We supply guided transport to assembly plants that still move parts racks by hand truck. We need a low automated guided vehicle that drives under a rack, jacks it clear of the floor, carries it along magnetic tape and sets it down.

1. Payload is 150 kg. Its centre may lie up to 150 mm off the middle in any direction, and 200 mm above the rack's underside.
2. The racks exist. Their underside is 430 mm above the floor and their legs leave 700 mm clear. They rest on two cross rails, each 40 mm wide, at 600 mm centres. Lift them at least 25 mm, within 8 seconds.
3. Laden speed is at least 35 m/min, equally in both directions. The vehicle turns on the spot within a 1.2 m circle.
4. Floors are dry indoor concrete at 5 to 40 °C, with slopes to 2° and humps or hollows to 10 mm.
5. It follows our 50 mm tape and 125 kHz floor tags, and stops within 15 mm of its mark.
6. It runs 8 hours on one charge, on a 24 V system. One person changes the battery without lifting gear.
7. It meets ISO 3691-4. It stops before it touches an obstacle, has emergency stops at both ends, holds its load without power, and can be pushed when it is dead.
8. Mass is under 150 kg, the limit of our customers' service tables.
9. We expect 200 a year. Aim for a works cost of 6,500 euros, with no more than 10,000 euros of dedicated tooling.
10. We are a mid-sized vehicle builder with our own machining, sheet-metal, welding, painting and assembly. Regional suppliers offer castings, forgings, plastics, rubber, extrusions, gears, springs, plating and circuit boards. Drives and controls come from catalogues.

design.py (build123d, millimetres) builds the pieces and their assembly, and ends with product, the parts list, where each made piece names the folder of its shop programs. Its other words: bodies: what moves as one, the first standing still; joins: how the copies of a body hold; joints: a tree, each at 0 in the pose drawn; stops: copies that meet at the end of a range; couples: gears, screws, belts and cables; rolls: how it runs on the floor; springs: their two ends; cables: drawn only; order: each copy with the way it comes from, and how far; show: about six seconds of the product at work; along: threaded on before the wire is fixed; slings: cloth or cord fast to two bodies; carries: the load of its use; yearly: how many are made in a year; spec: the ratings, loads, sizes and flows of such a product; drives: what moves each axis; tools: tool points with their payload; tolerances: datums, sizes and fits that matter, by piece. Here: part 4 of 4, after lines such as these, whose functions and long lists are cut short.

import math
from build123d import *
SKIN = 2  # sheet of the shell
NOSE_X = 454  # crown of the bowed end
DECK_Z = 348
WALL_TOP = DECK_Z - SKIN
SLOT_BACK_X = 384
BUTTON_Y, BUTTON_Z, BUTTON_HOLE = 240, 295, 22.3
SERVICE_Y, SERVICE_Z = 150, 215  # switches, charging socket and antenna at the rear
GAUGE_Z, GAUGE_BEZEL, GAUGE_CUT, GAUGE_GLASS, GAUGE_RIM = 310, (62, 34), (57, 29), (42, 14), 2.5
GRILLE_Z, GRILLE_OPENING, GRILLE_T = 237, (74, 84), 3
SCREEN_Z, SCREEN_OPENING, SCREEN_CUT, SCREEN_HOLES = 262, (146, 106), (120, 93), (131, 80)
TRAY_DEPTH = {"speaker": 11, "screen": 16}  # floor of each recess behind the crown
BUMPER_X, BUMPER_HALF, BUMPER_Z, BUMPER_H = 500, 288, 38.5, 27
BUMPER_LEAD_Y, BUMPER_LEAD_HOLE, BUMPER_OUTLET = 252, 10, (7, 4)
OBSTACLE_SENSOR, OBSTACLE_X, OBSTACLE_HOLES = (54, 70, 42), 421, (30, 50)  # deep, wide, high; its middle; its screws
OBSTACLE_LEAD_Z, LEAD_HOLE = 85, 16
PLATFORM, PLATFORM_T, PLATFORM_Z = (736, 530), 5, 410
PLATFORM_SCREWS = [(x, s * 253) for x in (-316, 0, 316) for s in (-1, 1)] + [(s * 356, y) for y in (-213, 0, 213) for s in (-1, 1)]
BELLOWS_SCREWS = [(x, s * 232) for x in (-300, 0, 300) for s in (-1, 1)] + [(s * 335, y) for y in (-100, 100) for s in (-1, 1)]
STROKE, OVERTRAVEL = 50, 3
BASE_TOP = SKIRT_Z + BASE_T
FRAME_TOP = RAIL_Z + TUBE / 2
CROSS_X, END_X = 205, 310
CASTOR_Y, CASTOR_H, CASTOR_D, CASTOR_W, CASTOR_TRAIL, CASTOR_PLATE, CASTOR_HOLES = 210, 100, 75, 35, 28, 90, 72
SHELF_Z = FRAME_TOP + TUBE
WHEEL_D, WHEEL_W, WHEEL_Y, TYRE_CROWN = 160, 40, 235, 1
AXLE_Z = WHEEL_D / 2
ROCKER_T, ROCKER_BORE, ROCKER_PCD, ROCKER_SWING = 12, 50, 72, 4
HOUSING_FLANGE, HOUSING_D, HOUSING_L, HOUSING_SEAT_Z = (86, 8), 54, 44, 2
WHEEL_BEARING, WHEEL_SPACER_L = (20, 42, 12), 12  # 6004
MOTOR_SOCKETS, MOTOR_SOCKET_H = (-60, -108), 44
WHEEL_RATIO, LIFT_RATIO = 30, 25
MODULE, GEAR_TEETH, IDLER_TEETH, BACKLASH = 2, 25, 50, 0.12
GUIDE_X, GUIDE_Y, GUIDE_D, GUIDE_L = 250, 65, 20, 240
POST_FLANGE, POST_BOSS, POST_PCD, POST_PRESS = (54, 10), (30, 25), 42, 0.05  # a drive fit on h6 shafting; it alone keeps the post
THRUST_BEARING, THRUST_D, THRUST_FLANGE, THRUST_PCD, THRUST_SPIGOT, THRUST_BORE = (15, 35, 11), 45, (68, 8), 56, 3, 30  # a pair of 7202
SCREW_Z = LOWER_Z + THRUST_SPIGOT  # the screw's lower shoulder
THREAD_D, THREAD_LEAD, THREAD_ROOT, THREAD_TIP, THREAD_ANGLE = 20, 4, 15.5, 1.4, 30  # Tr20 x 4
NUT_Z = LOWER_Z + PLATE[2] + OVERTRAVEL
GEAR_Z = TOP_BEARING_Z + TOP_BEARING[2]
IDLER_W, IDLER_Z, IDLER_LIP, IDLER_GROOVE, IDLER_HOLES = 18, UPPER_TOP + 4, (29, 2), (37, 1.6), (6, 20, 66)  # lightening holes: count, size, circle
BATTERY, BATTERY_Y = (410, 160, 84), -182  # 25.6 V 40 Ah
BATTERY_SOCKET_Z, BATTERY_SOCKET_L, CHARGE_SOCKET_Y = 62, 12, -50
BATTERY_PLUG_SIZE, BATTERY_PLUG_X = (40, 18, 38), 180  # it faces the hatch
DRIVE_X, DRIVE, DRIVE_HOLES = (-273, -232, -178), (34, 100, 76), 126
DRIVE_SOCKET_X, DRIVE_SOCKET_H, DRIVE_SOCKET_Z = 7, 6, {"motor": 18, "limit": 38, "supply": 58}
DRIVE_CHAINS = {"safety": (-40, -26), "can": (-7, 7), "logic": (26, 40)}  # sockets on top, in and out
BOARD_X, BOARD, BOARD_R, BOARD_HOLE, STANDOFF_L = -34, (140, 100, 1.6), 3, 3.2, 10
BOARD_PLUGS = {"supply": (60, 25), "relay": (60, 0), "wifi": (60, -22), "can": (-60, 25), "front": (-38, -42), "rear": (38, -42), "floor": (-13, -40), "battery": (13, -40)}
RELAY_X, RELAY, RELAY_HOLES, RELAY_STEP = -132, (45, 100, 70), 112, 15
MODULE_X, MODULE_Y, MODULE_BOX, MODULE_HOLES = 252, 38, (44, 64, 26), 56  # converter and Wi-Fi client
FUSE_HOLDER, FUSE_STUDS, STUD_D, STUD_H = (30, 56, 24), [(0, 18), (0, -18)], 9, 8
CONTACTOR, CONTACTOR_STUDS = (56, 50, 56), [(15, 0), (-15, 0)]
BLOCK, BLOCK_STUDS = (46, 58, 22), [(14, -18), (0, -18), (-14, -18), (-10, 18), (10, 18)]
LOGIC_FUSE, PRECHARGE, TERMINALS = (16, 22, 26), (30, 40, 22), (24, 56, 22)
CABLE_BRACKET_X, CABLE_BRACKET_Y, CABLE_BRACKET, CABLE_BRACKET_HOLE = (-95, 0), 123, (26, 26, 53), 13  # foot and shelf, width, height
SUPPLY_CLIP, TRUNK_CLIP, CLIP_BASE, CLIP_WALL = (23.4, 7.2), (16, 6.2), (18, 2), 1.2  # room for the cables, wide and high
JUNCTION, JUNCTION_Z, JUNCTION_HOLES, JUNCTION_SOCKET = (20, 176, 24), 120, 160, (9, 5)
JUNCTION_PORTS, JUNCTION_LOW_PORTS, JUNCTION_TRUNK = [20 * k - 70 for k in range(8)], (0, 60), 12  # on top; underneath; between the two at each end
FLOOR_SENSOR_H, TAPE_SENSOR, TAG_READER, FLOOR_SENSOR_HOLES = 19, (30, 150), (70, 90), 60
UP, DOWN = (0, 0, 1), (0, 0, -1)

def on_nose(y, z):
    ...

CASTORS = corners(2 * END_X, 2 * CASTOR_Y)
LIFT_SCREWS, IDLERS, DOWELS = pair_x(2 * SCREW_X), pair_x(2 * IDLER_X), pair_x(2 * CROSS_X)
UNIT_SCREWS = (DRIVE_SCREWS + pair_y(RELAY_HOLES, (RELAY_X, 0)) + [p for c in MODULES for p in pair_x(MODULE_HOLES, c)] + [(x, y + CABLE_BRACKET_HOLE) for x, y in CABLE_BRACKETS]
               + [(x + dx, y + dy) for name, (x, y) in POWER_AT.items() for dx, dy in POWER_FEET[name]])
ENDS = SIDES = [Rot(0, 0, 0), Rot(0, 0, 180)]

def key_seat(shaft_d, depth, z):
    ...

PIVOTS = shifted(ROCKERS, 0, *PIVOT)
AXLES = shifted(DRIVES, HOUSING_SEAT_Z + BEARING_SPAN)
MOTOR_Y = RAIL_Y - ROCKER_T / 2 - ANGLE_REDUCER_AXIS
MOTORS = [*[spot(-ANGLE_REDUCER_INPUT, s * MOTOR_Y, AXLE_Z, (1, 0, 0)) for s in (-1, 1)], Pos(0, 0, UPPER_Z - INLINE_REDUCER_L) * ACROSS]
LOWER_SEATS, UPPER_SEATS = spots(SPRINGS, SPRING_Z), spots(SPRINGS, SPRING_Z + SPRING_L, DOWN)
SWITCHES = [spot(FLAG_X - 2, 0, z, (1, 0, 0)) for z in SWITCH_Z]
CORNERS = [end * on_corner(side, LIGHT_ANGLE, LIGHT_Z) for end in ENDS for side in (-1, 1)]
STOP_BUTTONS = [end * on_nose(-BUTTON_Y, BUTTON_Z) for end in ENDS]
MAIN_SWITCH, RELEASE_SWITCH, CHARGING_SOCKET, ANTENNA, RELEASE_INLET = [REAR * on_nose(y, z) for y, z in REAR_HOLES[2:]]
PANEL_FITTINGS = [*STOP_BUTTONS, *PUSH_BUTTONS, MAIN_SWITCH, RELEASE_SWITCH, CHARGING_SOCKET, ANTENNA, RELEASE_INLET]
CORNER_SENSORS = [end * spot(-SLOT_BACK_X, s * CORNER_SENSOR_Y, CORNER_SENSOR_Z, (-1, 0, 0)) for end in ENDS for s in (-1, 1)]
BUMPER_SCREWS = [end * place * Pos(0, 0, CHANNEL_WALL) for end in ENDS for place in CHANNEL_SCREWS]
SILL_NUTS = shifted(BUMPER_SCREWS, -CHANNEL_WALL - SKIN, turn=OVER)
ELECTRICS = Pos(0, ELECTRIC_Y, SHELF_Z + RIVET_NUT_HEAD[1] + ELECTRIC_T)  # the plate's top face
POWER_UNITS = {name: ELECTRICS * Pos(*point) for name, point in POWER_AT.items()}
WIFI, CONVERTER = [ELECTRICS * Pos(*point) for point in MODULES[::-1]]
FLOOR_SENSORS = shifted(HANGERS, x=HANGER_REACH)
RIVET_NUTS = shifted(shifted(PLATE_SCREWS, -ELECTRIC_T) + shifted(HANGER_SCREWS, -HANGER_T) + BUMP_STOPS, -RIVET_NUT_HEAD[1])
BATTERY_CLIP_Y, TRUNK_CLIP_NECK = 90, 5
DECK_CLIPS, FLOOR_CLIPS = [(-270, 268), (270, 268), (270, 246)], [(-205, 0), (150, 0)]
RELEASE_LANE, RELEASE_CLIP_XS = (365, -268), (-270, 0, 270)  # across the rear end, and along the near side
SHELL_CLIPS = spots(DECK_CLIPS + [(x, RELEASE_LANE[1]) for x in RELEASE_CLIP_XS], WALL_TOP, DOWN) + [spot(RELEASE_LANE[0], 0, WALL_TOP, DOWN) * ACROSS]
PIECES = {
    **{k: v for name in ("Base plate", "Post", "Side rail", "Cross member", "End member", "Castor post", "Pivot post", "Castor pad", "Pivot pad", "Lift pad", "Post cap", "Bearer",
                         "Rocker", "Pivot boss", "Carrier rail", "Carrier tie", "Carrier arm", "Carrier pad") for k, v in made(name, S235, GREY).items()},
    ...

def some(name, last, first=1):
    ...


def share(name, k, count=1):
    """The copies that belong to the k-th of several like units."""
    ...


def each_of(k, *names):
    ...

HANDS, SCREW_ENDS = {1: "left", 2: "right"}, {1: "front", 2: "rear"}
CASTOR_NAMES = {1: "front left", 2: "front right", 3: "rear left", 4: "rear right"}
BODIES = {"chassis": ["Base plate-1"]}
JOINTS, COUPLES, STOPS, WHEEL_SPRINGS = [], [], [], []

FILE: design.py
def hinge(name, on, at, axis, members, **more):
    BODIES[name] = members
    JOINTS.append({"name": name, "type": "hinge", "on": on, "moves": name, "at": list(at), "axis": list(axis), **more})


for k, hand in HANDS.items():
    # The spring holds the wheel on the floor; the rocker swings where that lies up to 11 mm over or under the castors' plane.
    hinge(f"{hand} rocker", "chassis", PIVOTS[k - 1].position, (0, -1, 0),
          each_of(k, "Rocker", "Pivot boss", "Lower spring seat", "Seat screw, thread lock", "Bearing housing", "Housing circlip", "Wheel reducer", "Servo motor")
          + share("Pivot bush", k, 2) + share("Wheel bearing outer ring", k, 2) + share("Housing screw", k, 4) + share("Motor screw", k, 4), range=[-ROCKER_SWING, ROCKER_SWING])
    hinge(f"{hand} wheel", f"{hand} rocker", (0, (2 * k - 3) * WHEEL_Y, AXLE_Z), (0, -1, 0),
          each_of(k, "Axle", "Axle key", "Axle circlip", "Bearing spacer", "Wheel hub", "Tyre", "Wheel reducer output") + share("Wheel bearing inner ring", k, 2) + share("Wheel screw, thread lock", k, 6))
    hinge(f"{hand} rotor", f"{hand} rocker", MOTORS[k - 1].position, (1, 0, 0), each_of(k, "Servo motor rotor", "Wheel reducer input"))
    COUPLES.append({"follows": f"{hand} rotor", "drive": f"{hand} wheel", "ratio": WHEEL_RATIO, "between": each_of(k, "Wheel reducer input", "Wheel reducer output"), "unit": True})
    WHEEL_SPRINGS.append({"copy": f"Wheel spring-{k}", "from": [f"{hand} rocker", list(LOWER_SEATS[k - 1].position)], "to": ["chassis", list(UPPER_SEATS[k - 1].position)]})
    STOPS += [{"joint": f"{hand} rocker", "at": -ROCKER_SWING, "between": [f"Rocker-{k}", f"Droop stop-{k}"]}, {"joint": f"{hand} rocker", "at": ROCKER_SWING, "between": [f"Rocker-{k}", f"Bump stop-{k}"]}]

for (k, corner), (x, y) in zip(CASTOR_NAMES.items(), CASTORS):
    hinge(f"{corner} swivel", "chassis", (x, y, CASTOR_H), UP, [f"Castor fork-{k}"])
    hinge(f"{corner} castor wheel", f"{corner} swivel", (x + CASTOR_TRAIL, y, CASTOR_D / 2), (0, -1, 0), [f"Castor wheel-{k}"])

BODIES["platform"] = [
    "Platform-1", "Carrier sheet-1", "Bellows upper flange-1", "Switch flag-1", *some("Carrier rail", 2), *some("Carrier tie", 3), *some("Carrier arm", 6), *some("Carrier pad", 2), *some("Guide post", 4),
    *some("Post flange", 4), *some("Post screw, thread lock", 16), *some("Post washer", 16), *some("Carrier screw", 8), *some("Carrier washer", 8), *some("Platform screw", 12), *some("Side plate", 4), *some("Beam screw", 8), *some("Nut beam", 2), *some("Lift nut", 2),
    *some("Nut screw", 8), *some("Nut washer", 8), *some("Grease nipple", 2), *some("Flag screw, thread lock", 2)]
# The limit sensors end the stroke at the drive itself; OVERTRAVEL beyond each end the nuts meet the lift plates.
JOINTS.append({"name": "lift", "type": "slide", "on": "chassis", "moves": "platform", "at": [0, 0, PLATFORM_Z], "axis": list(UP), "range": [0, STROKE]})
for k, end in SCREW_ENDS.items():
    hinge(f"{end} screw", "chassis", (*LIFT_SCREWS[k - 1], SCREW_Z), UP,
          each_of(k, "Lift screw", "Bearing lock nut, thread lock", "Top bearing inner ring", "Lift gear", "Gear key", "Gear washer", "Gear screw, thread lock") + share("Thrust bearing inner ring", k, 2))
    hinge(f"{end} idler", "chassis", (*IDLERS[k - 1], IDLER_Z), UP, each_of(k, "Idler gear", "Idler bearing outer ring", "Idler circlip"))
hinge("pinion", "chassis", (0, 0, GEAR_Z), UP, ["Lift reducer output-1", *each_of(3, "Lift gear", "Gear key", "Gear washer", "Gear screw, thread lock")])
hinge("lift rotor", "chassis", MOTORS[2].position, UP, ["Servo motor rotor-3", "Lift reducer input-1"])
COUPLES += [
    {"follows": "front screw", "drive": "lift", "ratio": -360 / THREAD_LEAD, "between": ["Lift screw-1", "Lift nut-1"]},
    {"follows": "front idler", "drive": "front screw", "ratio": -GEAR_TEETH / IDLER_TEETH, "between": ["Idler gear-1", "Lift gear-1"]},
    {"follows": "pinion", "drive": "front idler", "ratio": -IDLER_TEETH / GEAR_TEETH, "between": ["Lift gear-3", "Idler gear-1"]},
    {"follows": "rear idler", "drive": "pinion", "ratio": -GEAR_TEETH / IDLER_TEETH, "between": ["Idler gear-2", "Lift gear-3"]},
    {"follows": "rear screw", "drive": "rear idler", "ratio": -IDLER_TEETH / GEAR_TEETH, "between": ["Lift gear-2", "Idler gear-2"]},
    {"follows": "lift rotor", "drive": "pinion", "ratio": LIFT_RATIO, "between": ["Lift reducer input-1", "Lift reducer output-1"], "unit": True},
]


def joined(how, firsts, seconds):
    """Each of firsts to its like among seconds, which are dealt out in turn."""
    return [[a, seconds[k % len(seconds)], how] for k, a in enumerate(firsts)]


def twice(names):
    return [name for name in names for _ in range(2)]


RAILS, END_PANELS = some("Side rail", 2), ["Front panel-1", "Rear panel-1"]
CLIPS_ON_BASE, CLIPS_ON_DECK = some("Trunk clip", len(FLOOR_CLIPS)), some("Trunk clip", len(FLOOR_CLIPS + SHELL_CLIPS), len(FLOOR_CLIPS) + 1)
JOINS = [
    # Frame, rockers and carrier: MIG welds
    *joined("weld", some("Post", 4), ["Base plate-1"]), *joined("weld", some("Post", 2), ["Cross member-1"]), *joined("weld", some("Post", 8, 3), RAILS), *joined("weld", some("Post cap", 4), some("Post", 8, 5)),
    *joined("weld", twice(some("Cross member", 2) + some("End member", 2)), RAILS),
    *joined("weld", some("Castor post", 4) + some("Pivot post", 2) + some("Spring post", 2), RAILS), *joined("weld", some("Castor pad", 4), some("Castor post", 4)),
    *joined("weld", some("Pivot pad", 2), some("Pivot post", 2)), *joined("weld", some("Lift pad", 2), some("Cross member", 2)),
    *joined("weld", some("Bearer", 4), twice(some("Cross member", 2))), *joined("weld", some("Bearer", 4), RAILS), *joined("weld", ["Bearer-1", "Bearer-3"], ["Battery tray-1"]),
    *joined("weld", some("Pivot boss", 2), some("Rocker", 2)),
    *joined("weld", twice(some("Carrier tie", 3) + some("Carrier pad", 2)), some("Carrier rail", 2)), *joined("weld", some("Carrier arm", 3), ["Carrier rail-1"]),
    *joined("weld", some("Carrier arm", 6, 4), ["Carrier rail-2"]), *joined("weld", some("Carrier rail", 2) + some("Carrier tie", 3) + some("Carrier arm", 6), ["Carrier sheet-1"]),
    # Shell: TIG welds, ground flush outside
    *joined("weld", twice(END_PANELS + some("Sill", 2)), some("Side panel", 2)), *joined("weld", END_PANELS + some("Side panel", 2), ["Deck-1"]),
    *joined("weld", [*some("Slot liner", 2), "Speaker tray-1", "Screen tray-1"], END_PANELS), *joined("weld", some("Sill", 2), some("Slot liner", 2)), *joined("weld", some("Hatch frame", 2), some("Side panel", 2)),
    # Bonded and clipped. Panes and bellows flanges come bonded from their makers.
    *joined("glue", [*END_PANELS, *some("Side panel", 2), "Waist trim-1"], ["Trim tape-1"]), ["Battery gauge display-1", "Battery gauge-1", "glue"], ["Touch screen face-1", "Touch screen-1", "glue"],
    *joined("glue", some("Obstacle sensor window", 2), some("Obstacle sensor", 2)), *joined("snap", some("Emergency stop contacts", 2), some("Emergency stop body", 2)),
    ["Main switch contacts-1", "Main switch-1", "snap"], ["Brake release contacts-1", "Brake release switch-1", "snap"],
    *joined("glue", some("Corner lamp", 4), ["Side panel-1", "Side panel-2", "Side panel-2", "Side panel-1"]), *joined("glue", some("Corner lens", 4), some("Corner lamp", 4)),
    *joined("snap", some("Bumper", 2), some("Bumper channel", 2)), ["Battery gauge-1", "Front panel-1", "snap"],
    *joined("glue", ["Bellows lower flange-1", "Bellows upper flange-1"], ["Bellows-1"]),
    *joined("overmould", some("Tyre", 2), some("Wheel hub", 2)),
    # Pressed and set. Bushes, dowels and clinch nuts are oversize as sold, and are drawn at the size of their holes
    *joined("press", some("Pivot bush", 4), twice(some("Pivot boss", 2))), *joined("press", some("Wheel bearing inner ring", 4), twice(some("Axle", 2))),
    *joined("press", some("Thrust bearing inner ring", 4), twice(some("Lift screw", 2))), *joined("press", some("Top bearing inner ring", 2), some("Lift screw", 2)),
    *joined("press", some("Idler bearing outer ring", 2), some("Idler gear", 2)), *joined("press", some("Guide post", 4), some("Post flange", 4)),
    *joined("press", some("Dowel", 4), some("Spacer plate", 2)), *joined("press", some("Clevis dowel", 4), twice(some("Clevis", 2))), *joined("press", some("Tray nut", 2), ["Battery tray-1"]),
    *joined("crimp", some("Rivet nut", len(RIVET_NUTS)), twice(["Bearer-2", "Bearer-4", *some("End member", 2), "End member-2"]) + RAILS),
    *joined("press", some("Deck nut", len(BELLOWS_SCREWS)), ["Deck-1"]), *[join for k in (1, 2) for join in joined("press", share("Sill nut", k, 7), [f"Sill-{k}"])],
    *joined("glue", some("Supply clip", 4), some("Cable bracket", 2) + 2 * ["End member-2"]), *joined("glue", CLIPS_ON_BASE, ["Base plate-1"]), *joined("glue", CLIPS_ON_DECK, ["Deck-1"]),
    *joined("snap", some("Pin circlip", 4), twice(some("Pivot pin", 2))), *joined("snap", some("Axle circlip", 2), some("Axle", 2)),
    *joined("snap", some("Housing circlip", 2), some("Bearing housing", 2)), *joined("snap", some("Idler circlip", 2), some("Idler gear", 2)),
    *joined("press", some("Clinch nut", len(UNIT_SCREWS)), ["Electrical plate-1"]),
]


# Order of assembly

def put(names, way=UP, travel=40, **more):
    return {"put": [names] if isinstance(names, str) else names, "from": [round(v, 4) for v in way], "travel": travel, **more}


def put_inside(names, way, reach):
    """Up into the open underside of the shell, and on to its place."""
    return {"put": [names] if isinstance(names, str) else names, "path": [[round(reach * v, 2) for v in way], [0, 0, -DECK_Z]]}


def start(*names):
    return {"put": list(names)}


def group(name, *steps):
    return {"group": name, "steps": list(steps)}


def outward(place, sign=1):
    return tuple(Plane(place).z_dir * sign)


AHEAD, ASTERN, NEAR, FAR = (-1, 0, 0), (1, 0, 0), (0, -1, 0), (0, 1, 0)


def castor_steps(k):
    return [put(each_of(k, "Castor plate", "Castor fork", "Castor wheel"), DOWN, 100), put(share("Castor screw, thread lock", k, 4), DOWN, 100)]


def drive_unit_steps(k):
    out, inward = (NEAR, FAR) if k == 1 else (FAR, NEAR)
    bearing = lambda n: each_of(2 * k - 2 + n, "Wheel bearing outer ring", "Wheel bearing inner ring")
    key_way = outward(AXLES[k - 1] * key_seat(0, 0, 0))
    return [
        group(f"axle {k}", start(f"Bearing housing-{k}"), put(bearing(1), out, 50), put(f"Bearing spacer-{k}", out), put(bearing(2), out), put(f"Housing circlip-{k}", out),
              put(f"Axle-{k}", out, 110), put(f"Axle circlip-{k}", inward, 60), put(f"Axle key-{k}", key_way, 10)),
        group(f"gearmotor {k}", start(*each_of(k, "Wheel reducer", "Wheel reducer output", "Wheel reducer input")), put(each_of(k, "Servo motor", "Servo motor rotor"), AHEAD), put(share("Motor screw", k, 4), AHEAD, 130)),
        group(f"wheel {k}", start(f"Wheel hub-{k}"), put(f"Tyre-{k}", out, 60)),  # the tyre is moulded in place
        group(f"clevis {k}", start(f"Clevis-{k}"), put(share("Clevis dowel", k, 2))),
        group(f"drive unit {k}", start(f"Rocker-{k}"), put(f"Pivot boss-{k}", out), put(f"Pivot bush-{2 * k - 1}", NEAR), put(f"Pivot bush-{2 * k}", FAR),
              put(f"@clevis {k}", UP, 110), put(f"Pivot pin-{k}", out, 85), put(f"Pin circlip-{2 * k - 1}", NEAR), put(f"Pin circlip-{2 * k}", FAR),
              put(f"@axle {k}", out, 70), put(f"@gearmotor {k}", inward, 60), put(share("Housing screw", k, 4), out, 70),
              put(f"@wheel {k}", out, 100), put(share("Wheel screw, thread lock", k, 6), out),
              put(f"Lower spring seat-{k}"), put(f"Seat screw, thread lock-{k}"), put(f"Wheel spring-{k}"), put(f"Upper spring seat-{k}")),
        # The nuts are run right up, so the unit goes in with its spring slack; they are then screwed down to the fitted length and locked.
        put(f"Preload lock nut-{k}", DOWN), put(f"Preload nut-{k}", DOWN), put(f"@drive unit {k}", DOWN, 180), put(share("Clevis screw, thread lock", k, 4), DOWN, 70),
    ]


def lift_screw_steps(k):
    bearing = lambda n: each_of(2 * k - 2 + n, "Thrust bearing outer ring", "Thrust bearing inner ring")
    flag = [put("Switch flag-1"), put(some("Flag screw, thread lock", 2))] if k == 2 else []
    return [
        group(f"spindle {k}", start(f"Lift screw-{k}"), put(bearing(1), DOWN), put(bearing(2), DOWN), put(f"Bearing lock nut, thread lock-{k}", DOWN), put(f"Thrust housing-{k}", DOWN)),
        put(f"@spindle {k}", DOWN, 170), put(share("Thrust housing screw", k, 4), DOWN),
        put(f"Lift nut-{k}", UP, 140, lead=THREAD_LEAD, at=[*LIFT_SCREWS[k - 1], NUT_Z]),
        group(f"yoke {k}", start(f"Nut beam-{k}"), put(share("Side plate", k, 2)), put(share("Beam screw", k, 4), DOWN), put(f"Grease nipple-{k}", NEAR), *flag),
        put(f"@yoke {k}", UP, 135), put(share("Nut washer", k, 4), UP, 130), put(share("Nut screw", k, 4), UP, 130),
    ]


def end_steps(k):
    out, inward = (AHEAD, ASTERN) if k == 1 else (ASTERN, AHEAD)
    steps = [put(f"Bumper channel-{k}", out)]
    steps += [put(name, outward(place)) for name, place in zip(share("Bumper screw, thread lock", k, 7), BUMPER_SCREWS[7 * k - 7:])]
    steps += [put(f"Bumper-{k}", out), put(f"Grommet-{k}", out, 80), put(each_of(k, "Obstacle sensor", "Obstacle sensor window"), out, 80), put(share("Obstacle sensor screw", k, 4), DOWN),
              put(share("Corner sensor", k, 2), out, 80), put(share("Corner sensor nut", k, 2), inward),
              put(f"Junction box-{k}", inward), put(share("Junction box screw, thread lock", k, 2), out, 80)]
    for n in (2 * k - 1, 2 * k):
        steps += [put(f"Corner lamp-{n}", outward(CORNERS[n - 1], -1)), put(f"Corner lens-{n}", outward(CORNERS[n - 1]))]
    return steps + [put(f"Stop legend ring-{k}", outward(STOP_BUTTONS[k - 1]))]


FITTINGS = [*[each_of(k, "Emergency stop body", "Emergency stop head") for k in (1, 2)], ["Start button-1"], ["Start button-2"], ["Main switch-1"], ["Brake release switch-1"], ["Charging socket-1"], ["Antenna-1"], ["Release inlet-1"]]
CONTACTS = {"Emergency stop contacts-1": STOP_BUTTONS[0], "Emergency stop contacts-2": STOP_BUTTONS[1], "Main switch contacts-1": MAIN_SWITCH, "Brake release contacts-1": RELEASE_SWITCH}
# Each weldment is machined and coated before anything is fitted to it. Frame and shell are each wired on the bench,
# and the shell's leads are plugged in through the hatches once it is down; none of this is a step here
ORDER = [
    start("Base plate-1"), put(some("Post", 4)), put(RAILS), put(some("Spring post", 2), UP, 90), put(some("Cross member", 2) + some("End member", 2)),
    put(some("Castor post", 4) + some("Pivot post", 2), DOWN), put(some("Castor pad", 4) + some("Pivot pad", 2), DOWN),
    put(some("Lift pad", 2)), put(some("Bearer", 4)), put(some("Post", 8, 5)), put(some("Post cap", 4)), put("Battery tray-1"),
    put(some("Tray nut", 2), FAR, 10), *[put(name, outward(place), 20) for name, place in zip(some("Rivet nut", len(RIVET_NUTS)), RIVET_NUTS)],
    put(some("Supply clip", 4, 3), UP, 20), put(CLIPS_ON_BASE, UP, 20),
    *[step for k in CASTOR_NAMES for step in castor_steps(k)], put(some("Droop stop", 2) + some("Bump stop", 2), DOWN, 20),
    *drive_unit_steps(1), *drive_unit_steps(2),
    *[step for k, (sensor, way) in enumerate((("Tape sensor-1", AHEAD), ("Tape sensor-2", ASTERN), ("Tag reader-1", AHEAD)), 1) for step in (
        group(f"floor sensor {k}", start(f"Sensor bracket-{k}"), put(sensor, DOWN), put(share("Floor sensor screw", k, 2))),
        put(f"@floor sensor {k}", DOWN, 180), put(share("Sensor bracket screw, thread lock", k, 2), way, 25))],
    group("lift head", start("Upper lift plate-1"), put(some("Ball bush", 8, 5)), put(some("Bush screw, thread lock", 32, 17)),
          put(["Lift reducer-1", "Lift reducer output-1", "Lift reducer input-1"], DOWN, 50), put(some("Reducer screw", 4)),
          put(each_of(3, "Servo motor", "Servo motor rotor"), DOWN), put(some("Motor screw", 12, 9), DOWN, 130)),
    group("limit sensors", start("Switch bracket-1"), put(some("Lift limit sensor", 2), AHEAD), put(some("Limit sensor nut", 2), ASTERN), put(some("Limit sensor nut", 4, 3), AHEAD)),
    *[group(f"idler {k}", start(f"Idler gear-{k}"), put(each_of(k, "Idler bearing outer ring", "Idler bearing inner ring")), put(f"Idler circlip-{k}"), put(f"Idler stud-{k}", DOWN)) for k in (1, 2)],
    group("lift", start("Lower lift plate-1"), put(some("Ball bush", 4), DOWN), put(some("Bush screw, thread lock", 16), DOWN), *lift_screw_steps(1), *lift_screw_steps(2),
          put("@limit sensors", UP, 110), put(some("Switch bracket screw, thread lock", 2)),
          put(some("Spacer plate", 2), UP, 110), put(some("Dowel", 2), DOWN), put(some("Spacer screw", 4), DOWN), put(some("Dowel", 4, 3)),
          put("@lift head", UP, 270), put(some("Spacer screw", 8, 5)),
          *[put(each_of(k, "Top bearing outer ring", "Top bearing inner ring")) for k in (1, 2)],
          put(some("Gear key", 2), AHEAD, 10), put("Gear key-3", ASTERN, 10), put(some("Lift gear", 3)), put(some("Gear washer", 3)), put(some("Gear screw, thread lock", 3)),
          put("@idler 1"), put("@idler 2"), put(some("Idler washer", 2)), put(some("Idler screw", 2))),
    put("@lift", UP, 250), put(some("Lift bolt washer", 4), UP, 130), put(some("Lift bolt", 4), UP, 150),
    group("electrics", start("Electrical plate-1"), put(some("Clinch nut", len(UNIT_SCREWS)), DOWN), put(some("Board standoff", 6)), put(some("Board screw", 6), DOWN), put("Controller board-1"), put(some("Board screw", 12, 7)),
          put([*some("Servo drive", 3), *each_of(1, "Safety relay", "Converter", "Wi-Fi client", "Main fuse", "Logic fuse", "Contactor", "Precharge module", "Distribution block", "Terminal block"), *some("Cable bracket", 2)]),
          put(some("Unit screw", len(UNIT_SCREWS))), put(some("Supply clip", 2))),
    put("@electrics", UP, 130), put(some("Plate screw, thread lock", 4)),
    *[group(f"sill {k}", start(f"Sill-{k}"), *[put(name, outward(place)) for name, place in zip(share("Sill nut", k, 7), SILL_NUTS[7 * k - 7:])]) for k in (1, 2)],
    group("front end", start("Front panel-1"), put("Slot liner-1", ASTERN, 110), put("Speaker tray-1", ASTERN), put("@sill 1", AHEAD)),
    group("rear end", start("Rear panel-1"), put("Slot liner-2", AHEAD, 110), put("Screen tray-1", AHEAD), put("@sill 2", ASTERN)),
    *[group(f"side {k}", start(f"Side panel-{k}"), put(f"Hatch frame-{k}", way)) for k, way in ((1, FAR), (2, NEAR))],
    group("shell", start("Deck-1"), put(some("Deck nut", len(BELLOWS_SCREWS)), DOWN), put("@front end", DOWN), put("@rear end", DOWN), put("@side 1", NEAR), put("@side 2", FAR),
          {"put": ["Trim tape-1"], "in_place": "wound"}, put("Waist trim-1", UP, 220),  # the trim is sprung open at its joint and pressed on the tape
          put(CLIPS_ON_DECK, DOWN, DECK_Z), *end_steps(1), *end_steps(2),
          *[step for k, (names, place) in enumerate(zip(FITTINGS, PANEL_FITTINGS), 1) for step in (put(names, outward(place)), put_inside(f"Panel nut-{k}", outward(place, -1), 90))],
          *[put_inside(name, outward(place, -1), 70) for name, place in CONTACTS.items()],
          put(["Battery gauge-1", "Battery gauge display-1"], AHEAD), put("Speaker grille-1", AHEAD), put_inside("Speaker-1", ASTERN, 100), put_inside(some("Speaker screw", 4), ASTERN, 100),
          put(["Touch screen-1", "Touch screen face-1"], ASTERN, 60), put_inside(some("Screen screw", 4), AHEAD, 100)),
    put("@shell", UP, 360), put(some("Shell washer", 4)), put(some("Shell screw, thread lock", 4)),
    put("Battery-1", NEAR, 210), put("Retaining plate-1", NEAR, 50), put(some("Retaining screw, thread lock", 3), NEAR, 50),
    put(["Bellows lower flange-1", "Bellows-1", "Bellows upper flange-1"]), put(some("Bellows screw, thread lock", len(BELLOWS_SCREWS)), UP, 70),
    *[group(f"post {k}", start(f"Post flange-{k}"), put(f"Guide post-{k}", DOWN)) for k in range(1, 5)],
    group("carrier", start("Carrier sheet-1"), put(some("Carrier rail", 2), DOWN), put(some("Carrier tie", 3) + some("Carrier arm", 6), DOWN), put(some("Carrier pad", 2), DOWN),
          *[put(f"@post {k}", DOWN) for k in range(1, 5)], put(some("Post washer", 16)), put(some("Post screw, thread lock", 16), UP, 60)),
    # The posts' screws are tightened from above once the posts stand in their bushes.
    put("@carrier", UP, 260), put(some("Carrier washer", 8)), put(some("Carrier screw", 8), UP, 60),
    put("Platform-1"), put(some("Platform screw", len(PLATFORM_SCREWS))),
    *[step for k, way, back in ((1, NEAR, FAR), (2, FAR, NEAR)) for step in (
        group(f"hatch {k}", start(f"Hatch-{k}"), put(each_of(k, "Handle dish", "Handle bail"), way), put(share("Handle screw", k, 4), way), put(share("Handle lock nut", k, 4), back)),
        put(f"@hatch {k}", way), put(share("Hatch screw", k, 4), way))],
]


# Cables

def cable(name, d, finish, *corners, ends_on="chassis"):
    """A lead from corner to corner, bent at four diameters; its last straight belongs to the body that it ends on."""
    points = [Vector(p) for p in corners]
    ways = [(b - a).normalized() for a, b in zip(points, points[1:])]
    through = [(points[0], ways[0])]
    for p, before, after in zip(points[1:], ways, ways[1:]):
        setback = 4 * d * math.tan(math.radians(before.get_angle(after) / 2))
        through += [(p - before * setback, before), (p + after * setback, after)]
    through.append((points[-1], ways[-1]))
    bodies = ["chassis"] * (len(through) - 2) + [ends_on] * 2
    return {"name": name, "d": d, "finish": finish, "through": [[body, [round(v, 1) for v in p], [round(v, 3) for v in way]] for body, (p, way) in zip(bodies, through)]}


def at(place, x=0, y=0, z=0):
    return tuple((place * Pos(x, y, z)).position)


def rise(point, z):
    """A terminal that faces up or down, and the corner over or under it."""
    return [point, (point[0], point[1], z)]


def drop(point, z):
    return rise(point, z)[::-1]


def loop(start, end, z, *via):
    """From one terminal that faces up to another, by way of (x, y) at the height z."""
    return [*rise(start, z), *[(*p, z) for p in via], *drop(end, z)]


def studs(name, size, points):
    return [at(POWER_UNITS[name], *point, size[2] + STUD_H) for point in points]


def ring_tag(stud, x, y):
    return at(Pos(stud), x * STUD_D / 2, y * STUD_D / 2, -STUD_H / 2)


def terminal(x, y):
    return at(POWER_UNITS["terminals"], x, y, TERMINALS[2])


def drive_socket(k, name, side=0, face=-1):
    return at(ELECTRICS, DRIVE_X[k] + side * DRIVE_SOCKET_X, face * (DRIVE[1] / 2 + DRIVE_SOCKET_H), DRIVE_SOCKET_Z[name])


def from_socket(point, y, z=None):
    """From a socket that faces along y out to y, and down to z."""
    return [point, (point[0], y, point[2])] + ([(point[0], y, z)] if z else [])


def chain(name, d, finish, what, source, z, *via):
    """From a source to drive 3, by way of (x, y) at the height z, and on from drive to drive."""
    ins, outs = [[at(ELECTRICS, x, y, DRIVE[2] + DRIVE_SOCKET_H) for x in DRIVE_X] for y in DRIVE_CHAINS[name]]
    routes = {3: loop(source, ins[2], z, *via), 2: loop(outs[2], ins[1], DECK_LANE_Z), 1: loop(outs[1], ins[0], DECK_LANE_Z)}
    return [cable(f"{what} to drive {k}", d, finish, *route) for k, route in routes.items()]


def motor_socket(k, socket, beyond=0):
    return at(MOTORS[k], 0, MOTOR_SOCKET_H + beyond, MOTOR_SOCKETS[socket])


def plug(name):
    x, y = BOARD_PLUGS[name]
    return at(ELECTRICS, BOARD_X + x, y, STANDOFF_L + BOARD[2] + 3)


def relay(x, side):
    return at(ELECTRICS, RELAY_X + x, side * (RELAY[1] - RELAY_STEP) / 2, RELAY[2] - RELAY_STEP)


def from_battery(k, z):
    """From the pack's plug through the clips on the rear end member, and up to z; k counts the three leads from the middle one."""
    x, y = END_X + 8 * k, BATTERY_CLIP_Y + 35
    return [at(BATTERY_PLUG, z=11 * k), at(BATTERY_PLUG, 62 + 12 * k, z=11 * k), (x - 36, -165, 240), (x, -y, BATTERY_LANE_Z), (x, y, BATTERY_LANE_Z), (x, y, z)]


def from_junction(end, side):
    """From the far end of a junction box up the end wall, and through its clip under the deck; side is 1 for the trunk and -1 for the stop circuit."""
    z, y, x, lane = JUNCTION_Z + side * JUNCTION_TRUNK / 2, 128 - 8 * side, end * (345 + 5 * side), DECK_CLIPS[0][1] + 4 * side
    return [(end * PORT_X, JUNCTION[1] / 2 + JUNCTION_SOCKET[1], z), (end * PORT_X, y, z), (x, y, 190), (x, y, DECK_LANE_Z), (x, lane, DECK_LANE_Z), (end * 235, lane, DECK_LANE_Z)]


def under_deck(k):
    """Under the rear trunk and through the third clip; k counts its three leads from the middle one."""
    x, y = DECK_CLIPS[2]
    return [(x + 55 + 4 * k, y + 5 * k, UNDER_LANE_Z), (x + 25, y + 5 * k, DECK_LANE_Z), (x - 18, y + 5 * k, DECK_LANE_Z)]


def end_lead(k, name, port, *corners, side=1):
    """From a fitting of the front end to a socket on top of its junction box or under it, or the same turned to the rear."""
    y = JUNCTION_PORTS[port] if side > 0 else JUNCTION_LOW_PORTS[port]
    route = [*corners, *drop((-PORT_X, y, JUNCTION_Z + side * (JUNCTION[2] / 2 + JUNCTION_SOCKET[1])), corners[-1][2])]
    return cable(f"{SCREW_ENDS[k]} {name}", 4, SIGNAL, *[at(ENDS[k - 1], *p) for p in route])


def end_leads(k):
    low, middle, high = END_LANES
    leads = []
    for s, side, ports, button in ((-1, "first", (0, 1, 2), "stop button"), (1, "second", (7, 6, 5), "start button")):
        eye, lamp, switch = CORNER_SENSORS[(s + 1) // 2], CORNERS[(s + 1) // 2], on_nose(s * BUTTON_Y, BUTTON_Z)
        tail = rise(at(switch, 0, -19, -36), high) if s < 0 else [at(switch, z=-16), *rise(at(switch, z=-36), high)]
        leads += [end_lead(k, f"{side} corner sensor", ports[0], at(eye, z=-34), *rise(at(eye, z=-52), low), (-PORT_X, s * 228, low)),
                  end_lead(k, f"{side} lamp", ports[1], at(lamp, 0, -40, -12), at(lamp, 0, -40, -28), (-PORT_X, s * 215, middle)),
                  end_lead(k, button, ports[2], *tail, (-PORT_X, s * 182, high))]
    bumper = on_nose(BUMPER_LEAD_Y, BUMPER_Z)
    leads += [end_lead(k, "bumper", 1, at(bumper, z=-BUMPER_OUTLET[1]), at(bumper, z=-19), (-390, 150, 52), (-PORT_X, 105, 52), side=-1),
              end_lead(k, "obstacle sensor", 0, (OBSTACLE_SENSOR[0] / 2 + 4 - OBSTACLE_X, 0, OBSTACLE_LEAD_Z), side=-1)]
    if k == 2:
        socket = on_nose(SERVICE_Y, BUTTON_Z)
        return leads + [end_lead(k, "touch screen", 3, (TRAY_DEPTH["screen"] + 28 - NOSE_X, JUNCTION_PORTS[3], SCREEN_Z - 25)),
                        end_lead(k, "charger pilot", 4, at(socket, 0, -5, -16), at(socket, 0, -5, -36), (-PORT_X, 100, 270))]
    return leads + [end_lead(k, "speaker", 3, (TRAY_DEPTH["speaker"] + SKIN + 34 - NOSE_X, JUNCTION_PORTS[3], GRILLE_Z)), end_lead(k, "battery gauge", 4, (24 - NOSE_X, JUNCTION_PORTS[4], GAUGE_Z))]


RED, DARK, MOTOR_LEAD, ENCODER_LEAD, SIGNAL, SAFETY = "red rubber", "black rubber", "#e06a10 rubber", "#208040 rubber", "grey rubber", "yellow rubber"
PORT_X, END_LANES = SLOT_BACK_X - SKIN - JUNCTION[0] / 2, (158, 190, 222)
SUPPLY_CLIP_Z, TRUNK_CLIP_Z = CLIP_BASE[1] + SUPPLY_CLIP[1] / 2, CLIP_BASE[1] + TRUNK_CLIP_NECK + TRUNK_CLIP[1] / 2
SUPPLY_Z, BATTERY_LANE_Z = ELECTRICS.position.Z + CABLE_BRACKET[2] + SUPPLY_CLIP_Z, FRAME_TOP + SUPPLY_CLIP_Z
DECK_LANE_Z, UNDER_LANE_Z, FLOOR_LANE_Z, PLUG_LANE_Z = WALL_TOP - TRUNK_CLIP_Z, 323, BASE_TOP + TRUNK_CLIP_Z, 268
SUPPLY_Y, MOTOR_DROP_Y, ENCODER_DROP_Y, MOTOR_LANE_Z, ENCODER_LANE_Z = (102, 110, 118), 104, 120, 160, 146
FUSE_IN, FUSE_OUT = studs("fuse", FUSE_HOLDER, FUSE_STUDS)
CONTACTOR_IN, CONTACTOR_OUT = studs("contactor", CONTACTOR, CONTACTOR_STUDS)
*BRANCHES, BLOCK_PLUS, BLOCK_MINUS = studs("block", BLOCK, BLOCK_STUDS)
PRECHARGE_IN, PRECHARGE_OUT = [at(POWER_UNITS["precharge"], 0, y, PRECHARGE[2]) for y in (0, -14)]
BATTERY_END = Pos(BATTERY[0] / 2 + BATTERY_SOCKET_L, BATTERY_Y, SHELF_Z + SKIN + BATTERY_SOCKET_Z)
BATTERY_PLUG = Pos(BATTERY_PLUG_X + BATTERY_PLUG_SIZE[0] / 2, BATTERY_Y - (BATTERY[1] + BATTERY_PLUG_SIZE[1]) / 2, BATTERY_END.position.Z)
PROTECTIVE_OUT, PROTECTIVE_Y = at(ELECTRICS, RELAY_X - 12, -RELAY[1] / 2, 47), 128
LIMIT_TAILS = [at(place, z=-45) for place in SWITCHES]
TAPE_FACE_X, READER_X = FLOOR_SENSORS[1].position.X - TAPE_SENSOR[0] / 2, FLOOR_SENSORS[2].position.X
CABLES = [
    # Battery rail
    cable("battery plus, 10 mm2", 6, RED, *from_battery(0, 294), *drop(FUSE_IN, 294)),
    cable("battery minus, 10 mm2", 6, DARK, *from_battery(1, 306), (215, 238, 306), (110, 236, 306), *drop(BLOCK_MINUS, 306)),
    cable("battery data", 4, SIGNAL, *from_battery(-1, PLUG_LANE_Z), (265, 104, PLUG_LANE_Z), (plug("battery")[0], 104, PLUG_LANE_Z), *drop(plug("battery"), PLUG_LANE_Z)),
    cable("fuse to contactor, 10 mm2", 6, RED, *loop(FUSE_OUT, CONTACTOR_IN, UNDER_LANE_Z)),
    cable("contactor to block, 10 mm2", 6, RED, *loop(CONTACTOR_OUT, BLOCK_PLUS, UNDER_LANE_Z)),
    cable("precharge in, 1.5 mm2", 3, RED, ring_tag(CONTACTOR_IN, 1, 0), *drop(PRECHARGE_IN, CONTACTOR_IN[2] - STUD_H / 2)),
    cable("precharge out, 1.5 mm2", 3, RED, ring_tag(CONTACTOR_OUT, 0, -1), ring_tag(CONTACTOR_OUT, 0, -4), *drop(PRECHARGE_OUT, CONTACTOR_OUT[2] - STUD_H / 2)),
    cable("charging, 2 x 2.5 mm2", 7, DARK, at(CHARGING_SOCKET, 0, 3, -16), at(CHARGING_SOCKET, 0, 3, -40), at(BATTERY_END, 135, CHARGE_SOCKET_Y), at(BATTERY_END, 0, CHARGE_SOCKET_Y)),
    # Drives
    *[cable(f"drive {k + 1} supply, 2 x 2.5 mm2", 7, DARK, *rise(BRANCHES[k], SUPPLY_Z), (BRANCHES[k][0] - 12, y, SUPPLY_Z), (DRIVE_X[k], y, SUPPLY_Z), drive_socket(k, "supply")) for k, y in enumerate(SUPPLY_Y)],
    cable("left motor and brake", 7, MOTOR_LEAD, *from_socket(drive_socket(0, "motor", -1), MOTOR_DROP_Y, MOTOR_LANE_Z), (DRIVE_X[0] - DRIVE_SOCKET_X, -MOTOR_Y, MOTOR_LANE_Z), *drop(motor_socket(0, 0), MOTOR_LANE_Z), ends_on="left rocker"),
    cable("left encoder", 5, ENCODER_LEAD, *from_socket(drive_socket(0, "motor", 1), ENCODER_DROP_Y, ENCODER_LANE_Z), (DRIVE_X[0] + DRIVE_SOCKET_X, -MOTOR_Y, ENCODER_LANE_Z), *drop(motor_socket(0, 1), ENCODER_LANE_Z), ends_on="left rocker"),
    cable("right motor and brake", 7, MOTOR_LEAD, *from_socket(drive_socket(1, "motor", -1), MOTOR_DROP_Y, MOTOR_LANE_Z), *drop(motor_socket(1, 0), MOTOR_LANE_Z), ends_on="right rocker"),
    cable("right encoder", 5, ENCODER_LEAD, *from_socket(drive_socket(1, "motor", 1), ENCODER_DROP_Y, ENCODER_LANE_Z), *drop(motor_socket(1, 1), ENCODER_LANE_Z), ends_on="right rocker"),
    cable("lift motor and brake", 7, MOTOR_LEAD, *from_socket(drive_socket(2, "motor", -1), MOTOR_DROP_Y, 176), (-80, 60, 170), motor_socket(2, 0, 36), motor_socket(2, 0)),
    cable("lift encoder", 5, ENCODER_LEAD, *from_socket(drive_socket(2, "motor", 1), ENCODER_DROP_Y, 190), (-92, 105, 180), (-92, 70, 122), motor_socket(2, 1, 48), motor_socket(2, 1)),
    *[cable(f"lift {name} sensor", 4, SIGNAL, tail, (tail[0] - 20, 0, tail[2]), (40, y, 272), *from_socket(drive_socket(2, "limit", side), y)[::-1])
      for name, tail, side, y in zip(("lowered", "raised"), LIMIT_TAILS, (-1, 1), (72, 90))],
    *chain("can", 4, SIGNAL, "CAN", plug("can"), DECK_LANE_Z),
    *chain("logic", 3, RED, "logic supply, 2 x 0.25 mm2,", terminal(-6, -12), 329, (-100, 238)),
    # Stop circuit and brake release
    cable("front stop circuit", 5, SAFETY, *from_junction(-1, -1), *drop(relay(-12, 1), DECK_LANE_Z)),
    cable("rear stop circuit", 5, SAFETY, *from_junction(1, -1), (190, 274, UNDER_LANE_Z), (-60, 274, UNDER_LANE_Z), *drop(relay(12, 1), UNDER_LANE_Z)),
    *chain("safety", 4, SAFETY, "STO, brake and speed pulses", relay(-12, -1), DECK_LANE_Z),
    cable("protective stop to drive 2", 4, SAFETY, *from_socket(PROTECTIVE_OUT, PROTECTIVE_Y), (DRIVE_X[2] - 20, PROTECTIVE_Y, PROTECTIVE_OUT[2]), *from_socket(drive_socket(1, "limit", 1), PROTECTIVE_Y)[::-1]),
    cable("protective stop to drive 1", 4, SAFETY, *from_socket(drive_socket(1, "limit", -1), PROTECTIVE_Y), *from_socket(drive_socket(0, "limit", -1), PROTECTIVE_Y)[::-1]),
    cable("contactor coil and mirror contact", 4, SAFETY, *rise(relay(12, -1), 306), *rise((-85, 143, 306), 252), at(POWER_UNITS["contactor"], -CONTACTOR[0] / 2, -17, 18)),
    cable("precharge command", 4, SAFETY, *rise(relay(4, -1), 312), *rise((-105, 131, 312), 244), (-50, 131, 244), (-20, 113, 244), *from_socket(at(POWER_UNITS["precharge"], 0, -PRECHARGE[1] / 2, 10), 113)[::-1]),
    cable("brake release inlet, 3 x 0.25 mm2", 3, SIGNAL, at(RELEASE_INLET, z=-16), *loop(at(RELEASE_INLET, z=-32), at(RELEASE_SWITCH, 5, 19, -36), 328)),
    cable("brake release feed, return and minus, 3 x 0.5 mm2", 4, SIGNAL, *rise(at(RELEASE_SWITCH, -5, 19, -36), DECK_LANE_Z), (365, 190, UNDER_LANE_Z), *under_deck(0), (200, 246, DECK_LANE_Z), (150, 260, DECK_LANE_Z), *drop(terminal(-6, 22), DECK_LANE_Z)),
    cable("brake release through the rear stop button, 2 x 0.75 mm2", 4, SAFETY, *loop(at(RELEASE_SWITCH, -5, -19, -36), at(STOP_BUTTONS[1], 10, -19, -26), 246)),
    cable("brake release through the front stop button, 2 x 0.75 mm2", 4, SAFETY,
          *loop(*[at(place, 10, 19, -36) for place in STOP_BUTTONS[::-1]], DECK_LANE_Z, (RELEASE_LANE[0], 200), RELEASE_LANE, (-335, RELEASE_LANE[1]))),
    cable("brake release switch into the stop circuit", 4, SAFETY, *loop(at(RELEASE_SWITCH, 5, -19, -36), at(STOP_BUTTONS[1], -10, -19, -26), 256)),
    cable("brake release to drive 2", 3, SAFETY, *from_socket(at(POWER_UNITS["terminals"], 0, TERMINALS[1] / 2, 12), 281), *from_socket(drive_socket(1, "motor", 1, 1), 281)[::-1]),
    cable("brake release to drive 1", 3, SAFETY, *from_socket(drive_socket(1, "motor", -1, 1), 275), *from_socket(drive_socket(0, "motor", 1, 1), 275)[::-1]),
    # Logic rail
    cable("battery stud to logic fuse, 1.5 mm2", 3, RED, ring_tag(FUSE_IN, -1, 0), ring_tag(FUSE_IN, -3, 0), at(POWER_UNITS["logic fuse"], LOGIC_FUSE[0] / 2, 2, 22)),
    cable("logic fuse to terminals, 1.5 mm2", 3, RED, *loop(at(POWER_UNITS["logic fuse"], 0, -4, LOGIC_FUSE[2]), terminal(6, -10), 274)),
    cable("block to terminals, 1.5 mm2", 3, DARK, *loop(at(POWER_UNITS["block"], 12, 0, BLOCK[2]), terminal(-4, 0), 270)),
    cable("main switch, 2 x 0.75 mm2", 4, SIGNAL, *rise(at(MAIN_SWITCH, 0, 19, -36), 255), (390, -100, 255), (390, 60, 255), (378, 110, UNDER_LANE_Z), *under_deck(-1), (200, 241, DECK_LANE_Z), *drop(terminal(6, 12), DECK_LANE_Z)),
    cable("terminals to converter, 2 x 0.75 mm2", 4, SIGNAL, *loop(terminal(0, -22), at(CONVERTER, -14, 22, MODULE_BOX[2]), 277, (140, 205), (205, 205))),
    cable("logic supply, 2 x 0.34 mm2", 4, SIGNAL, *loop(at(CONVERTER, 8, 28, MODULE_BOX[2]), plug("supply"), 284, (45, 197))),
    cable("safety relay supply, state and docking request", 4, SIGNAL, *rise(relay(-4, -1), 318), (-100, 204, 312), (-60, 204, PLUG_LANE_Z), *drop(plug("relay"), PLUG_LANE_Z)),
    cable("Wi-Fi client", 4, SIGNAL, at(WIFI, -MODULE_BOX[0] / 2, -26, 15), at(WIFI, -40, -26, 15), (190, 192, 249), (80, 192, 249), (55, 186, PLUG_LANE_Z), *drop(plug("wifi"), PLUG_LANE_Z)),
    cable("antenna", 3, DARK, at(ANTENNA, z=-16), at(ANTENNA, z=-34), (390, 180, 235), (384, 190, UNDER_LANE_Z), *under_deck(1), *drop(at(WIFI, -16, 9, MODULE_BOX[2]), DECK_LANE_Z)),
    *[cable(f"{name} trunk, 10 cores", 6, SIGNAL, *from_junction(end, 1), (plug(name)[0], DECK_CLIPS[0][1] + 4, DECK_LANE_Z), *drop(plug(name), DECK_LANE_Z)) for name, end in (("front", -1), ("rear", 1))],
    cable("floor bus to the front tape sensor", 4, SIGNAL, *rise(plug("floor"), PLUG_LANE_Z), *rise((plug("floor")[0], 108, PLUG_LANE_Z), 150), *rise((plug("floor")[0], 55, 125), FLOOR_LANE_Z),
          (-130, 4, FLOOR_LANE_Z), (-TAPE_FACE_X, 4, FLOOR_LANE_Z)),
    cable("floor bus to the tag reader", 4, SIGNAL, (-TAPE_FACE_X, -4, FLOOR_LANE_Z), (READER_X - TAG_READER[0] / 2, -4, FLOOR_LANE_Z)),
    cable("floor bus to the rear tape sensor", 4, SIGNAL, (READER_X + TAG_READER[0] / 2, 0, FLOOR_LANE_Z), (TAPE_FACE_X, 0, FLOOR_LANE_Z)),
    *end_leads(1), *end_leads(2),
]

MOTOR_TORQUE, MOTOR_RPM, GEARING = 0.64, 3000, 0.9  # N m, rpm, efficiency of a reducer
WHEEL_TORQUE = round(MOTOR_TORQUE * WHEEL_RATIO * GEARING)
LIFT_FORCE = round(MOTOR_TORQUE * LIFT_RATIO * GEARING * 0.3 * 2000 * math.pi / THREAD_LEAD, -2)  # gears and screws pass on 30%; the drive's current trip keeps the lift well under this
PAYLOAD = 150


def seat_tolerance(d, z):
    return {"general": "ISO 2768-mK", "features": [{"at": [d / 2, 0, z], "size": "H7", "ra": 1.6}]}


product = {
    "name": "Jacking-lift AGV, tape-guided mobile robot for 150 kg",
    "yearly": 200,
    "pieces": PIECES,
    "bodies": BODIES,
    "joins": JOINS,
    "joints": JOINTS,
    "stops": STOPS,
    "couples": COUPLES,
    "springs": WHEEL_SPRINGS,

    "drives": [
        *[{"joint": f"{hand} wheel", "by": each_of(k, "Servo motor", "Servo motor rotor"), "rated": WHEEL_TORQUE, "peak": 2.5 * WHEEL_TORQUE, "speed": 432, "brake": True} for k, hand in HANDS.items()],
        {"joint": "lift", "by": each_of(3, "Servo motor", "Servo motor rotor"), "rated": LIFT_FORCE, "peak": 1.5 * LIFT_FORCE, "speed": MOTOR_RPM / LIFT_RATIO * THREAD_LEAD / 60, "brake": True},
    ],
    "tools": [{"on": "Platform-1", "at": [0, 0, PLATFORM_Z], "payload_kg": PAYLOAD}],
    "rolls": {"along": list(AHEAD), "wheels": [[f"{hand} wheel", f"Tyre-{k}"] for k, hand in HANDS.items()] + [[f"{corner} castor wheel", f"Castor wheel-{k}"] for k, corner in CASTOR_NAMES.items()]},
    "slings": [["Bellows-1", "chassis", "platform"]],
    # Battery rail, 25.6 V, 56 A peak, as wheels and lift never run together: pack, 50 A slow fuse, contactor, distribution block; 10 mm2. The pack's plug is the isolator.
    #   The charging socket feeds the pack's own fused one-way 20 A port, so its pins are dead without a charger. No rail is joined to the frame.
    # Drive rail, 25.6 V, 11 A rated and 28 A peak in each of three fused branches; 2 x 2.5 mm2. Drive 1 runs the left motor, drive 2 the right, drive 3 the lift:
    #   phases and brake in the orange cable (3 x 1.5 and 2 x 0.5 mm2, brake output 24 V 0.3 A), encoder in the green one; commands come over the CAN chain.
    #   Both lift sensors are NC and end at drive 3's own limit inputs, so a broken lead stops the lift too. That drive trips at 5 A, which is 3 kN on the platform.
    # Logic rail, 24 V 2 A: the pack's stud on the main fuse, 5 A fuse, terminal block, main switch, converter, board, which makes its own 3.3 V and feeds the relay; without it the contactor is open.
    #   Behind the main switch the terminal block also feeds the three drives' logic inputs (0.25 A), so CAN, the encoders' counts and the lift's height outlast every stop.
    #   Each trunk carries 24 V, RS485 (screen, gauge), four opto inputs (start button, slow zone, stop zone, corner sensors) and two outputs (lamps, the speaker's
    #   trigger) to a junction box. The floor sensors and the pack's charge counter, whose count the gauge shows, are on the same RS485; the Wi-Fi client has its own.
    #   At 10% of charge the vehicle parks, which leaves enough for the brake release. The relay's four states are opto inputs, and one output asks it for docking.
    # Protective stop, 24 V, without the microcontroller: each end's obstacle sensor (two stop outputs) and its own two corner sensors (NC, in series) reach inputs of the relay
    #   by that end's yellow cable. A blocked end opens the wheel drives' limit inputs for that direction only, so the trailing end stops nothing. The drives stay powered,
    #   ramp down at 0.6 m/s2 and hold: 380 mm from 0.6 m/s with 0.135 s of delays, in a stop zone that reaches 450 mm ahead of the bumper. The brakes take no part.
    #   Two seconds after the way is clear the relay closes the inputs again, and the vehicle sounds its warning and goes on by itself.
    #   The relay reads the wheels' encoders, and makes an emergency stop if the ramp isn't followed.
    # Docking: at a station's tag the board asks the relay to pass over the leading end's sensors, which it does only while both wheels stay under 0.08 m/s.
    #   The bumper is then the guard: 10 mm to trip, 11 of delays and, down a slope, 6 of braking use 27 of its 37 mm of rubber.
    # Emergency stop, 24 V, two channels, latching: stop buttons, bumpers, the brake release's NC contact and the charger's pilot. The relay takes STO and brake supply from all three
    #   drives, and drops the contactor (3 W) as well; the start buttons reset it only if the mirror contact shows that open, and it precharges the drives for 0.5 s before it closes it.
    #   The brakes give 9.6 N m a wheel, and stop the laden vehicle from 0.6 m/s in 280 mm on the flat and 410 mm down 2 degrees with all delays.
    #   A pressed bumper bars only the way toward it, so after a reset the vehicle backs off at docking speed.
    # Brake release, 25.6 V 0.6 A from the 5 A fuse, so that a dead vehicle can be pushed: terminal block, the inlet's break contact, the blue button's NO contact, the third NC contact of the rear and then
    #   of the front stop button, terminal block, release inputs of drives 1 and 2. The brakes are open only while the button is held and neither stop button is pressed.
    #   A hand-held 24 V battery in the inlet parts the pack from this circuit and feeds it alone. Feed and minus are spliced to the inlet's lead at the button.
    # Eight plugs join the shell to the frame: trunks, stop circuits, both switches and the antenna behind the far hatch, and the charging lead behind the near one.
    # A cable of several cores is drawn as one, and its plugs as part of the unit that they sit on
    "cables": CABLES,
    "order": ORDER,
    "carries": [{"on": ["Platform-1"], "newtons": round(PAYLOAD * 9.81)}],
    "show": [
        {"move": {"roll": 400}, "seconds": 1.5},
        {"move": {"lift": STROKE}, "seconds": 2},
        {"move": {"roll": 0}, "seconds": 1.5},
        {"move": {"lift": 0}, "seconds": 2},
    ],
    "tolerances": {
        "Bearing housing": seat_tolerance(WHEEL_BEARING[1], HOUSING_SEAT_Z + WHEEL_BEARING[2] / 2),
        "Thrust housing": seat_tolerance(THRUST_BEARING[1], THRUST_SPIGOT - THRUST_BEARING[2]),
        "Post flange": seat_tolerance(GUIDE_D - POST_PRESS, POST_BOSS[1] / 2),
    },
    "spec": {"size": [1000, 600, 410], "grams": 120000, "volts": 24, "watts": 110, "run_hours": 8},
}
